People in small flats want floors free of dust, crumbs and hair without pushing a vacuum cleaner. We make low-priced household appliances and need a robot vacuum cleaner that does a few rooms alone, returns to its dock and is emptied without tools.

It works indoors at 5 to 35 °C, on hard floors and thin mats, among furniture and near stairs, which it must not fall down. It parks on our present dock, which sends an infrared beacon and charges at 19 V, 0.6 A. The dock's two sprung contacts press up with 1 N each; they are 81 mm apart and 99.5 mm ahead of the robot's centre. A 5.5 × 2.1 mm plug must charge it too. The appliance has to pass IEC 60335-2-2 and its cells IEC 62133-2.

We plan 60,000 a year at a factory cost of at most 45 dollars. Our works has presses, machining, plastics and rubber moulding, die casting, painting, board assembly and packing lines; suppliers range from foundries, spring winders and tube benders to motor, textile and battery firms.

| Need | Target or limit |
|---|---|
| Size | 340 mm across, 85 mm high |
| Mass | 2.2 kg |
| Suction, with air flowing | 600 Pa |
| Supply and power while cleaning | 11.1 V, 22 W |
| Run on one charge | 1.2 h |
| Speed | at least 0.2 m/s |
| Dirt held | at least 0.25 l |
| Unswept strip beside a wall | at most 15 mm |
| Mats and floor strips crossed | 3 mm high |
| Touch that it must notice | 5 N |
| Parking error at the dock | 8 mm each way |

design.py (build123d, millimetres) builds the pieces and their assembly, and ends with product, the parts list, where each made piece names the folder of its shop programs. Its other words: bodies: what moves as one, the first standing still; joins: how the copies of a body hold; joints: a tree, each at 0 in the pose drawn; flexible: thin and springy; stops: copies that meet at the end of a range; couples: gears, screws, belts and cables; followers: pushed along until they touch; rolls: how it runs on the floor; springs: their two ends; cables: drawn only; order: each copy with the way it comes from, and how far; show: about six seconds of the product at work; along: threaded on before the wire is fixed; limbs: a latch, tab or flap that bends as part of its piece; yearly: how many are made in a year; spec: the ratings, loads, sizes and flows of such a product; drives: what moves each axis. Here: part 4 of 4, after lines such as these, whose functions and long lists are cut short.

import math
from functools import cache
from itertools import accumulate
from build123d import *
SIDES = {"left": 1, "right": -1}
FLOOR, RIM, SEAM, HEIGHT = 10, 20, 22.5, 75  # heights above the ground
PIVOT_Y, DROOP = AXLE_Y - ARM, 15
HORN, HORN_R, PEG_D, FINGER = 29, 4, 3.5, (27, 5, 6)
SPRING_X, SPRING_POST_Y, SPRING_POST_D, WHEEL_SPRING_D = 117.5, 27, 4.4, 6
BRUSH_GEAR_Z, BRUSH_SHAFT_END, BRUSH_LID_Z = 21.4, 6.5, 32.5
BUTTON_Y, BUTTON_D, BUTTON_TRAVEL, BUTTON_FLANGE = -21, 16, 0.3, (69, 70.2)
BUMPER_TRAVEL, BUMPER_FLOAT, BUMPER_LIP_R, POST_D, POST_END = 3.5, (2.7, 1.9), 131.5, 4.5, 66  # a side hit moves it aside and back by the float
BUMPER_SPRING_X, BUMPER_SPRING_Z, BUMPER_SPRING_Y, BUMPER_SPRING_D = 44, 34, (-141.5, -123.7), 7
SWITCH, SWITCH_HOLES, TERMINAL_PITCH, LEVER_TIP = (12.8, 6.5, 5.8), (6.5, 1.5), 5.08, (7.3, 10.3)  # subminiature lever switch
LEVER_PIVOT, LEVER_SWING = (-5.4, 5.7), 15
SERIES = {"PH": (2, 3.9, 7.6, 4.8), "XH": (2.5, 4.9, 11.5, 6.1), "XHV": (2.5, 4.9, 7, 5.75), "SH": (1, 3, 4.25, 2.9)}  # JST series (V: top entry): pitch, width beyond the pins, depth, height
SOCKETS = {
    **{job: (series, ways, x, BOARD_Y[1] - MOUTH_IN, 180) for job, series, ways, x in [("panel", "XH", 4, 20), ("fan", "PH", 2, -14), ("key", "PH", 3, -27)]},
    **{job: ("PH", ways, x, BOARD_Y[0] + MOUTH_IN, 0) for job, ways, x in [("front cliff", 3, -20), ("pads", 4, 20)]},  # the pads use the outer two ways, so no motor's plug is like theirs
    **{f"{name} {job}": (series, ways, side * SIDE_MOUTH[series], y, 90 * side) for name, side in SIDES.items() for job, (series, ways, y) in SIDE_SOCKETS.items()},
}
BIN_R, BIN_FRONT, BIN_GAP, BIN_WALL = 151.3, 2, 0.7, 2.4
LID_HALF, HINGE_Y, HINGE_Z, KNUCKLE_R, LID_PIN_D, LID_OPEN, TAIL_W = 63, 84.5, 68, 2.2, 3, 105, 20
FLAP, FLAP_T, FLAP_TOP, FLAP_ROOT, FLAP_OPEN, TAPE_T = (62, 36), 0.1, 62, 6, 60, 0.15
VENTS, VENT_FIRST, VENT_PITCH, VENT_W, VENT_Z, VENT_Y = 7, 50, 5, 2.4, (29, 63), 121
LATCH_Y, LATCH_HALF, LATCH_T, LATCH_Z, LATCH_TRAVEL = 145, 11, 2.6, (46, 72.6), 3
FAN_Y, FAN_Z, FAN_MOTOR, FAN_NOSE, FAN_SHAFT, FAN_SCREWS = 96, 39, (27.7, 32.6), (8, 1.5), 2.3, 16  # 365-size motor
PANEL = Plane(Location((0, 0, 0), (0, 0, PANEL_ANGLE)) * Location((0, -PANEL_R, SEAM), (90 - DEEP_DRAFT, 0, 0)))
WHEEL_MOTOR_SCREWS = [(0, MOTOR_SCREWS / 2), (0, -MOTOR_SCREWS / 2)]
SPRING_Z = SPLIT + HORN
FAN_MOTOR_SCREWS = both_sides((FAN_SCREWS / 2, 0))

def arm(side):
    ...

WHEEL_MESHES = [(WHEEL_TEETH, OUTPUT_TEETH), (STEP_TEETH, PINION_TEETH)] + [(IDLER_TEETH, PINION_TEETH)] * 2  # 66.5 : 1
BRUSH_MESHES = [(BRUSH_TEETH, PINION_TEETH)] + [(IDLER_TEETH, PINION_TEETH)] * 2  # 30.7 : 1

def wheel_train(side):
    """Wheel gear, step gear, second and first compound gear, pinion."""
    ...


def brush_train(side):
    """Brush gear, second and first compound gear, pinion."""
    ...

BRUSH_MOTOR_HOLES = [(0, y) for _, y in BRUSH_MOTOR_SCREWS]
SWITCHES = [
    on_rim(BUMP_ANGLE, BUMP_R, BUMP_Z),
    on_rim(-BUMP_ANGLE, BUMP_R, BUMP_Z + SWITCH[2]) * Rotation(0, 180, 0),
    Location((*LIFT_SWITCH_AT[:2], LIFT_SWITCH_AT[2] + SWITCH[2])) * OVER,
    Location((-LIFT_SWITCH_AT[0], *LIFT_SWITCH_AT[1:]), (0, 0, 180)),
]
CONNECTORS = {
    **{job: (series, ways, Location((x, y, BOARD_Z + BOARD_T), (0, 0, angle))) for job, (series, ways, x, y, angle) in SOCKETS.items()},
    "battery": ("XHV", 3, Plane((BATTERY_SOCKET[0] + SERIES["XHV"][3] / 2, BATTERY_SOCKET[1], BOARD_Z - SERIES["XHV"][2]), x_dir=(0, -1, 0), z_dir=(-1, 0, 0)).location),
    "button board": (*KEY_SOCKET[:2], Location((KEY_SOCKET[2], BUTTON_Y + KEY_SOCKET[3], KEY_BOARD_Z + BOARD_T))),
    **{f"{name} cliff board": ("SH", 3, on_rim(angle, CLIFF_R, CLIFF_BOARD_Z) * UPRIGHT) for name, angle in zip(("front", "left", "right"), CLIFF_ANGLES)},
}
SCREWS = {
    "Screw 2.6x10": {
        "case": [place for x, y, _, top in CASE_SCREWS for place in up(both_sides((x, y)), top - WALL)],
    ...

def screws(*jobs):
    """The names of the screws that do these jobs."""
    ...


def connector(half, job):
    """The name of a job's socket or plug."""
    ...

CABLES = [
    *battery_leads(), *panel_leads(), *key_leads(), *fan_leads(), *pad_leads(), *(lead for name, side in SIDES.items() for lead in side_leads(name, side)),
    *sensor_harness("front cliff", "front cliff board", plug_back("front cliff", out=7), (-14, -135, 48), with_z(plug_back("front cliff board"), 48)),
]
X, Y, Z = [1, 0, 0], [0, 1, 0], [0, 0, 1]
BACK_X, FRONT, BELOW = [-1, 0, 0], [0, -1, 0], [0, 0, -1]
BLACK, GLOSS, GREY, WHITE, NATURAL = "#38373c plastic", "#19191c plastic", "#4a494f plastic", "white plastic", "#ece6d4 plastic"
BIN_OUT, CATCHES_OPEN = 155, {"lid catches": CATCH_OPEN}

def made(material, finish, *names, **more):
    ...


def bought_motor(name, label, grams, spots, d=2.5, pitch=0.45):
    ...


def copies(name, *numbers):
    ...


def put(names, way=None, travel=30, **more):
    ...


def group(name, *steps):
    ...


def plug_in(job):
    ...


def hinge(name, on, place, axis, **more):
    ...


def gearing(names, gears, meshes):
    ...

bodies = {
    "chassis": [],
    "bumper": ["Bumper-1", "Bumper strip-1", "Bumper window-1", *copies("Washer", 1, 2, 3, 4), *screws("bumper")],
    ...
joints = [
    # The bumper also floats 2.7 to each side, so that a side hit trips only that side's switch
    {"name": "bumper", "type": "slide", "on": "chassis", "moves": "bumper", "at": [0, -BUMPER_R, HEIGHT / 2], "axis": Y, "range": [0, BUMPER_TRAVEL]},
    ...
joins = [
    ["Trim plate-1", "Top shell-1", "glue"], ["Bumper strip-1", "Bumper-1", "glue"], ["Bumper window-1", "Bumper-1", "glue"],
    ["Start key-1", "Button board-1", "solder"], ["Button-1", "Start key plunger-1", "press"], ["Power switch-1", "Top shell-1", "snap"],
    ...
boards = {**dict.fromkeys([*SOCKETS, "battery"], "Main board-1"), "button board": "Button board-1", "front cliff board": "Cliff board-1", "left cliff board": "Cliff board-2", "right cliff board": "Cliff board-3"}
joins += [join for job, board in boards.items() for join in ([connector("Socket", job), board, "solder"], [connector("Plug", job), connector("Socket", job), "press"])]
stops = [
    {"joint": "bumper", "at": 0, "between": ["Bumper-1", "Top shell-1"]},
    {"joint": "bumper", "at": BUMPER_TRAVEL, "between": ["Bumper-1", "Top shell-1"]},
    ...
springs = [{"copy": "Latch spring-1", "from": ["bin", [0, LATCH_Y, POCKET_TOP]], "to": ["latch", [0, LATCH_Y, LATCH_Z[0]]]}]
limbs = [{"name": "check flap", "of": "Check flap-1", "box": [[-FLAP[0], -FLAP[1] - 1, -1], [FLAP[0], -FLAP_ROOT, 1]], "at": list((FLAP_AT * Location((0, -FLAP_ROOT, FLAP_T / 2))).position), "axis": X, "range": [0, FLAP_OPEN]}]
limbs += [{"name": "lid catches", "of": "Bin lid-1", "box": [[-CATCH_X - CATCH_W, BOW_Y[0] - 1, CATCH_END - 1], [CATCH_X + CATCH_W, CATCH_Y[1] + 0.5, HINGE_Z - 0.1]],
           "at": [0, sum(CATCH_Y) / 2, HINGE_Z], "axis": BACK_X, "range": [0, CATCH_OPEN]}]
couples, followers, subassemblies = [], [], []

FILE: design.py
drives = [{"joint": "fan", "by": ["Fan motor-1", "Fan motor shaft-1"], "rated": 0.0059, "peak": 0.02, "speed": 108000, "brake": False}]

for n, (name, side) in enumerate(SIDES.items(), 1):
    out, back, cap = [side, 0, 0], [-side, 0, 0], name.capitalize()
    case, lid, cover, swing = f"{cap} gearcase-1", f"{cap} gearcase lid-1", f"{cap} wheel cover-1", f"{name} suspension"
    pins, brush_pins, tufts = [*copies("Pin 2x12", 2 * n - 1, 2 * n), f"Pin 2x16-{n}"], copies("Pin 2x16", 2 * n + 1, 2 * n + 2), copies("Tuft", *range(3 * n - 2, 3 * n + 1))
    wheel_axes = [f"{name} wheel", *(f"{name} wheel gear {k}" for k in (3, 2, 1)), f"{name} wheel rotor"]
    wheel_gears = [f"Wheel gear-{n}", f"Step gear-{n}", f"Nylon gear-{n}", f"Acetal gear-{n}", f"Pinion-{n}"]
    brush_axes = [f"{name} brush", *(f"{name} brush gear {k}" for k in (2, 1)), f"{name} brush rotor"]
    brush_gears = [f"Brush gear-{n}", f"Nylon gear-{n + 2}", f"Acetal gear-{n + 2}", f"Pinion-{n + 2}"]

    bodies[swing] = [case, lid, f"Wheel motor-{n}", f"Bush-{n}", *pins, *screws(f"{name} gearcase", f"{name} wheel motor")]
    bodies |= {axis: [gear] for axis, gear in zip(wheel_axes + brush_axes, wheel_gears + brush_gears)}
    bodies[wheel_axes[0]] += [f"Wheel hub-{n}", f"Tyre-{n}", *screws(f"{name} wheel")]  # the flats carry the torque, so none reaches the screw
    bodies[wheel_axes[-1]] += [f"Wheel motor shaft-{n}"]
    bodies[brush_axes[0]] += [f"Brush hub-{n}", f"Felt washer-{n}", *tufts]
    bodies[brush_axes[-1]] += [f"Brush motor shaft-{n}"]

    joints += [hinge(swing, "chassis", arm(side), BACK_X, range=[0, DROOP], lifted=True)]
    joints += [hinge(axis, swing, place, X) for axis, place in zip(wheel_axes, wheel_train(side))]
    joints += [hinge(axis, "chassis", Location((place.position.X, place.position.Y, BRUSH_GEAR_Z)), [0, 0, -side]) for axis, place in zip(brush_axes, brush_train(side))]
    couples += gearing(wheel_axes, wheel_gears, WHEEL_MESHES) + gearing(brush_axes, brush_gears, BRUSH_MESHES)
    stops += [{"joint": swing, "at": angle, "between": [case, cover]} for angle in (0, DROOP)]
    joins += [[part, case, "press"] for part in (f"Bush-{n}", *pins)] + [[part, f"Brush hub-{n}", "weld"] for part in tufts]
    joins += [[wheel_gears[-1], f"Wheel motor shaft-{n}", "press"], [brush_gears[-1], f"Brush motor shaft-{n}", "press"], [f"Brush hub-{n}", brush_gears[0], "snap"], [f"Tyre-{n}", f"Wheel hub-{n}", "overmould"]]
    springs += [
        {"copy": f"Wheel spring-{n}", "from": [swing, [side * SPRING_X, PIVOT_Y + PEG_D / 2, SPRING_Z]], "to": ["chassis", [side * SPRING_X, SPRING_POST_Y - SPRING_POST_D / 2, SPRING_Z]]},
        {"copy": f"Bumper spring-{n}", "from": ["bumper", [side * BUMPER_SPRING_X, BUMPER_SPRING_Y[0], BUMPER_SPRING_Z]], "to": ["chassis", [side * BUMPER_SPRING_X, BUMPER_SPRING_Y[1], BUMPER_SPRING_Z]]},
    ]
    # Each switch's own spring returns its lever; the bumper or the gearcase's finger presses it in by 2.9, a wall that also meets the chassis by 2.3
    for job, k, cam in (("bump", n, "Bumper-1"), ("lift", n + 2, case)):
        arm_name, blade, pivot = f"{name} {job} lever", f"Microswitch lever-{k}", SWITCHES[k - 1] * Location((*LEVER_PIVOT, SWITCH[2] / 2))
        bodies[arm_name] = [blade]
        joints += [hinge(arm_name, "chassis", pivot, [0, 0, -round(Plane(pivot).z_dir.Z)], range=[0, LEVER_SWING])]
        followers += [{"joint": arm_name, "between": [blade, cam], "toward": -1}]
    # The wheel's peak is what the driver's current limit of 0.33 A allows
    drives += [
        {"joint": wheel_axes[0], "by": [f"Wheel motor-{n}", f"Wheel motor shaft-{n}"], "rated": 0.11, "peak": 0.24, "speed": 430, "brake": False},
        {"joint": brush_axes[0], "by": [f"Brush motor-{n}", f"Brush motor shaft-{n}"], "rated": 0.04, "peak": 0.15, "speed": 900, "brake": False},
    ]
    subassemblies += [
        group(f"{name} wheel", put(f"Wheel hub-{n}"), put(f"Tyre-{n}", out, 20)),
        group(f"{name} module", put(case), put([f"Wheel motor-{n}", f"Wheel motor shaft-{n}"], back, 40), put(screws(f"{name} wheel motor"), out), put(wheel_gears[4], out), put([*pins, f"Bush-{n}"], out),
              *(put(gear, out, 40) for gear in wheel_gears[:4]), put(lid, out), put(screws(f"{name} gearcase"), out), put(f"@{name} wheel", back), put(screws(f"{name} wheel"), back)),
        group(f"{name} cover", put(cover), put([f"Microswitch-{n + 2}", f"Microswitch lever-{n + 2}"], BELOW, 40), put(screws(f"{name} lift switch"), BELOW, 40)),
        group(f"{name} brush lid", put(f"Brush lid-{n}"), put([f"Brush motor-{n}", f"Brush motor shaft-{n}"], Z), put(screws(f"{name} brush motor"), BELOW), put(brush_gears[3], BELOW)),
        group(f"{name} brush drive", put(f"Brush case-{n}"), put(brush_pins, Z), *(put(gear, Z) for gear in brush_gears[:3]), put(f"@{name} brush lid", Z)),
        group(f"{name} brush", put(f"Brush hub-{n}"), put(tufts, Z, 15)),
    ]

order = [
    *subassemblies,
    group("roller", put("Caster axle-1"), put("Caster roller-1", X)),
    group("caster", put("Caster fork-1"), put("Caster stem-1", BELOW, 45), put("@roller", BELOW)),
    group("duct", put("Inlet duct-1"), put("Duct gasket-1", Y)),
    group("hatch", put("Battery hatch-1"), put("Battery pad-1", Z)),
    group("bumper", put("Bumper-1"), put(["Bumper strip-1", "Bumper window-1"], FRONT, 180)),
    group("key", put("Button board-1"), put(["Start key-1", "Start key plunger-1"], Z), put(connector("Socket", "button board"), Z), plug_in("button board")),
    group("main board", put("Main board-1"), put([connector("Socket", job) for job in SOCKETS], Z), put(connector("Socket", "battery"), BELOW)),
    *(group(job, put(board), put(connector("Socket", job), Z), plug_in(job)) for job, board in boards.items() if job.endswith("cliff board")),
    group("top", put("Top shell-1"), put("Trim plate-1", Z), put("Button-1", BELOW, 60), put("@key", BELOW, 60), put(screws("button board"), BELOW, 60),
          put(["Power switch-1", "Charging jack-1"], list(PANEL.z_dir)), put("Jack nut-1", path=[list(PANEL.z_dir * -12), [0, 0, -30]]),
          put("@bumper", Z, 60), put(copies("Washer", 1, 2, 3, 4), BELOW, 60), put(screws("bumper"), BELOW, 60), put(copies("Bumper spring", 1, 2), BELOW)),
    group("impeller", put("Impeller-1"), put("Impeller shroud-1", FRONT)),
    group("fan", put("Fan scroll-1"), put(["Fan motor-1", "Fan motor shaft-1"], Y), put(screws("fan motor"), FRONT), put("@impeller", FRONT), put("Fan plate-1", FRONT), put(screws("fan"), FRONT), put("Filter seal-2", FRONT), put("Fan mount-1", Y)),
    group("filter", put("Filter frame-1"), put("Filter paper-1", FRONT), put("Filter seal-1", FRONT)),
    group("flap", put("Check flap-1"), put("Flap tape-1", FRONT)),
    group("lid", put("Bin lid-1"), put("Lid gasket-1", BELOW)),
    group("rear support", put("Rear plate-1"), put(["Ball unit-1", "Ball unit ball-1"], Z)),
    group("bin", put("Bin tub-1"), put(copies("Contact stud", 1, 2), FRONT), put("Bin strip-1", BELOW), put(screws("bin strip"), Z, 70), put("@flap", path=[[0, 10, 0], [0, 0, 60]]),
          put(["@fan"], Z, 70), put("@filter", Z, 70), put("Latch spring-1", Z, 60), put("Bin latch-1", Z, 40), put("@lid", Z), put("Bin cover-1", Z, 40), put(screws("bin cover"), BELOW, 70), put(screws("bin hinge"), Z, 70),
          put("@rear support", BELOW), put(screws("rear plate"), BELOW)),
    put("Chassis-1"),
    put(copies("Charging pad", 1, 2), BELOW),
    put("@caster", BELOW, 50), put("E-clip-1", path=[[-8, 0, 0], [0, 0, 40]]),
    put(copies("Cliff lens", 1, 2, 3), Z, 60), put(copies("Light baffle", 1, 2, 3), Z, 60), *(put(f"@{name} cliff board", Z, 60) for name in ("front", *SIDES)), put(screws("cliff boards"), Z, 60),
    put(["Microswitch-1", "Microswitch lever-1"], Z, 60), put(["Microswitch-2", "Microswitch lever-2"], Z, 60), put(screws("bump switches"), Z, 60),
    put("Inlet lip-1", Z, 70), put("@duct", Z, 70), put(screws("duct"), Z, 60),
    put(copies("Leaf contact", 1, 2), Z, 60), put(screws("contacts"), Z, 60),
    put("@left brush drive", Z, 70), put("@right brush drive", Z, 70), put(screws("brush drives"), Z, 60),
    put("@left module", Z, 80), put("@right module", Z, 80), put("@left cover", Z, 60), put("@right cover", Z, 60), put(screws("wheel covers"), Z, 60),
    put(copies("Wheel spring", 1, 2), Z), put(copies("Washer", 5, 6), Z), put(screws("wheel springs"), Z),  # hooked on the peg and drawn to the post with 6 N, while the wheels hang
    put("@main board", Z), put(screws("main board"), Z),
    *map(plug_in, SOCKETS),  # the key's and the panel's plugs go in while the shell is held beside the chassis
    put("@bin", Y, 160),  # it may go in last, since its latch rides under the shell
    put("@top", Z, 70), put(screws("case"), BELOW, 70),
    put(connector("Plug", "battery"), BELOW, 60), put("Battery-1", BELOW, 60), put("@hatch", BELOW), put(screws("hatch"), BELOW),
    put(copies("Felt washer", 1, 2), BELOW), put("@left brush", BELOW), put("@right brush", BELOW),
]

MICROSWITCH, START_KEY, BALL_UNIT = "subminiature lever microswitch 12.8 x 5.8, 30 V 1 A, lever set to trip at 0.8 +- 0.4", "tact switch 6 x 6 x 5, 12 V 50 mA", "miniature flanged ball transfer unit 7.5 x 10, ball 4"
CONNECTOR_KINDS = {"PH": "PH, 2 A", "XH": "XH, 3 A", "XHV": "XH top entry, 3 A", "SH": "SH, 1 A"}
product = {
    "name": "Robot vacuum cleaner",
    "yearly": 60000,
    "pieces": {
        **made("ABS", BLACK, "Chassis", "Battery hatch", "Bin strip", "Rear plate", "Left wheel cover", "Right wheel cover", "Brush lid", "Bin cover", "Fan plate", "Fan scroll"),
        **made("ABS", GREY, "Bin tub"),
        **made("ABS", GLOSS, "Inlet duct", "Wheel hub"),
        **made("ABS", WHITE, "Top shell", "Bumper", "Trim plate", "Filter frame"),
        **made("PC", "clear", "Cliff lens", "Bin lid"),
        **made("PC", "#c4c8cc plastic", "Button"),
        **made("PC", "#1c0e12 plastic", "Bumper window"),
        **made("acetal (POM)", WHITE, "Acetal gear", "Step gear", "Brush gear"),
        **made("acetal (POM)", GLOSS, "Caster fork", "Bin latch", "Left gearcase", "Right gearcase", "Left gearcase lid", "Right gearcase lid"),
        **made("PA6", NATURAL, "Nylon gear", "Wheel gear", "Pinion", "Impeller", "Impeller shroud"),
        **made("PA6", BLACK, "Caster roller", "Brush case", "Brush hub"),
        **made("TPE", "#3c3e46 rubber", "Tyre"),
        **made("rubber EPDM", "black rubber", "Bumper strip", "Fan mount"),
        **made("silicone", "#8a8d96 rubber", "Inlet lip"),
        **made("foam", "black foam", "Battery pad", "Duct gasket", "Lid gasket", "Filter seal", "Light baffle"),
        **made("felt", "grey felt", "Felt washer"),
        **made("PET", "clear", "Check flap", flexible=True),
        **made("PET", "clear", "Flap tape"),
        **made("brass C260", "nickel", "Charging pad", set=True),
        **made("brass C260", "nickel", "Contact stud"),
        **made("phosphor bronze", "nickel", "Leaf contact", flexible=True),
        **made("brass C360", "brass", "Caster axle"),
        **made("cold-heading steel C10C", "blackened steel", "Caster stem"),
        **made("stainless steel 304", "stainless steel", "Wheel spring", "Bumper spring", "Latch spring"),
        **made("FR4", "green", "Main board", "Button board"),
        **made("FR4", "black", "Cliff board"),
        **bought_motor("Wheel motor", "brushed motor 370, 12 V 2 W, 4840 rpm, with Hall encoder", (56, 0.9), WHEEL_MOTOR_SCREWS, 3, 0.5),
        **bought_motor("Brush motor", "brushed motor 500, 12 V 1.3 W, 4650 rpm", (45, 0.6), BRUSH_MOTOR_HOLES),
        **bought_motor("Fan motor", "brushed motor 365, 11.1 V 16 W, 18000 rpm", (53, 1.3), FAN_MOTOR_SCREWS),
        "Battery": {"bought": "Li-ion battery pack 3S1P 18650, 11.1 V 2.6 Ah, with protection board and thermistor", "finish": "#2a62b8 plastic", "material": "lithium cells in PVC sleeve", "grams": 150},
        "Microswitch": {"bought": MICROSWITCH, "finish": "black plastic", "material": "PBT", "grams": 0.6},
        "Microswitch lever": {"bought": MICROSWITCH, "finish": "stainless steel", "material": "stainless spring steel 301", "grams": 0.1},
        "Start key": {"bought": START_KEY, "finish": "black plastic", "material": "PA6", "grams": 0.25},
        "Start key plunger": {"bought": START_KEY, "finish": "black plastic", "material": "PA6", "grams": 0.05},
        "Ball unit": {"bought": BALL_UNIT, "finish": "nickel", "material": "steel", "grams": 3.2},
        "Ball unit ball": {"bought": BALL_UNIT, "finish": "chrome", "material": "steel", "grams": 0.3},
        "Tuft": {"bought": "bristle tuft, nylon PA6, 0.2 x 55, fused root", "finish": "#8e8b86 plastic", "material": "PA6", "grams": 0.5, "flexible": True},
        "Filter paper": {"bought": "pleated electret filter paper E11, 108 x 45 x 8", "finish": "white paper", "material": "paper", "grams": 4},
        "Bush": {"bought": "sintered bronze bush 6 x 8 x 4, oil filled", "finish": "bronze", "material": "sintered bronze", "grams": 0.6},
        "Washer": {"bought": "wide washer DIN 9021 M3, 3.2 x 9 x 0.8", "finish": "zinc steel", "material": "steel", "grams": 0.3},
        **{f"{half} {series}{ways}": {"bought": f"keyed {ways}-way {half.lower()}, JST {CONNECTOR_KINDS[series]}", "finish": NATURAL, "material": "PA6", "grams": round(0.05 * ways * SERIES[series][0], 2)}
           for series, ways, _ in CONNECTORS.values() for half in ("Socket", "Plug")},
        "Power switch": {"bought": "SWITCH rocker"},
        "Charging jack": {"bought": "JACK 5.5x2.1"},
        "Jack nut": {"bought": "ISO4035 M8x1"},
        "E-clip": {"bought": "DIN6799 3.2"},
        "Pin 2x12": {"bought": "ISO2338 2x12"},
        "Pin 2x16": {"bought": "ISO2338 2x16"},
        **{size: {"bought": size.replace("Screw M", "ISO7045 M").replace("Screw", "TAPPING")} for size in SCREWS},
    },
    "bodies": bodies,
    "joins": joins,
    "joints": joints,
    "stops": stops,
    "couples": couples,
    "springs": springs,
    "followers": followers,
    "limbs": limbs,
    "drives": drives,
    "rolls": {"along": FRONT, "wheels": [["left wheel", "Tyre-1"], ["right wheel", "Tyre-2"], ["caster roller", "Caster roller-1"]]},
    # Rails
    #   11.1 V, 3 A: the pack, through its protection, the 3.15 A fuse F1 and the rocker switch, which cuts all drives; battery and panel leads
    #   19 V, 0.6 A: the jack (panel leads) or the dock's pads (pad leads), through D1 or D2 to the charger U2 with Q1 and L2, which holds 0.6 A and 12.6 V by itself and wakes a flat pack; Q2 stops it when the pack is hot or cold
    #   3.3 V, 0.2 A: the converter U1, for the controller U7, encoders, sensors, lamps and buzzer
    # Loads and inputs
    #   Wheel motors, 0.17 A, limited to 0.33 A: H-bridges U3 (left) and U5 (right); five-core harnesses. There are no brakes: the bridges short the motors
    #   Wheel encoders: controller pins PA10 and PC13; the same harnesses
    #   Brush motors, 0.11 A, 0.4 A stalled: MOSFETs Q4 and Q5 with shunts; brush leads
    #   Fan motor, 1.45 A, started on a ramp: MOSFET Q3 with a shunt; fan leads, leaf contacts, studs and the bin's leads
    #   Cliff sensors: emitters pulsed by Q6, read on PA3 to PA5; three-core harnesses
    #   Bump switches: PB12 and PC15; lift switches: PB13 and PC14; two wires each, on SH plugs
    #   Start key and lamps: PB6 and PB7; a three-core harness. Pack thermistor: PA2; the yellow battery lead
    "cables": CABLES,
    "order": order,
    "show": [
        {"move": {"button": BUTTON_TRAVEL}, "seconds": 0.3},
        {"move": {"button": 0}, "seconds": 0.2},
        {"move": {"roll": 300, "left brush": 1080, "right brush": 1080, "fan": 7200}, "seconds": 2.5, "steady": True},
        {"move": {"bumper": BUMPER_TRAVEL}, "seconds": 0.3},
        {"move": {"roll": 150, "bumper": 0, "caster swivel": 180, "left brush": 1440, "right brush": 1440, "fan": 10800}, "seconds": 1},
        {"move": {"latch": LATCH_TRAVEL}, "seconds": 0.3},
        {"move": {"bin": BIN_OUT}, "seconds": 1},
        {"move": CATCHES_OPEN, "seconds": 0.2},
        {"move": {"lid": LID_OPEN}, "seconds": 0.8},
    ],
    "spec": {"size": [305, 304, HEIGHT], "grams": 1900, "volts": 11.1, "watts": 22, "run_hours": 1.2,
             "flows": [{"of": "air", "bar": 0.006, "in": [0, -25, FLOOR + 2], "out": [VENT_FIRST, BIN_R - 14, FAN_Z], "open": {"check flap": FLAP_OPEN}, "bore": 2}]},
}
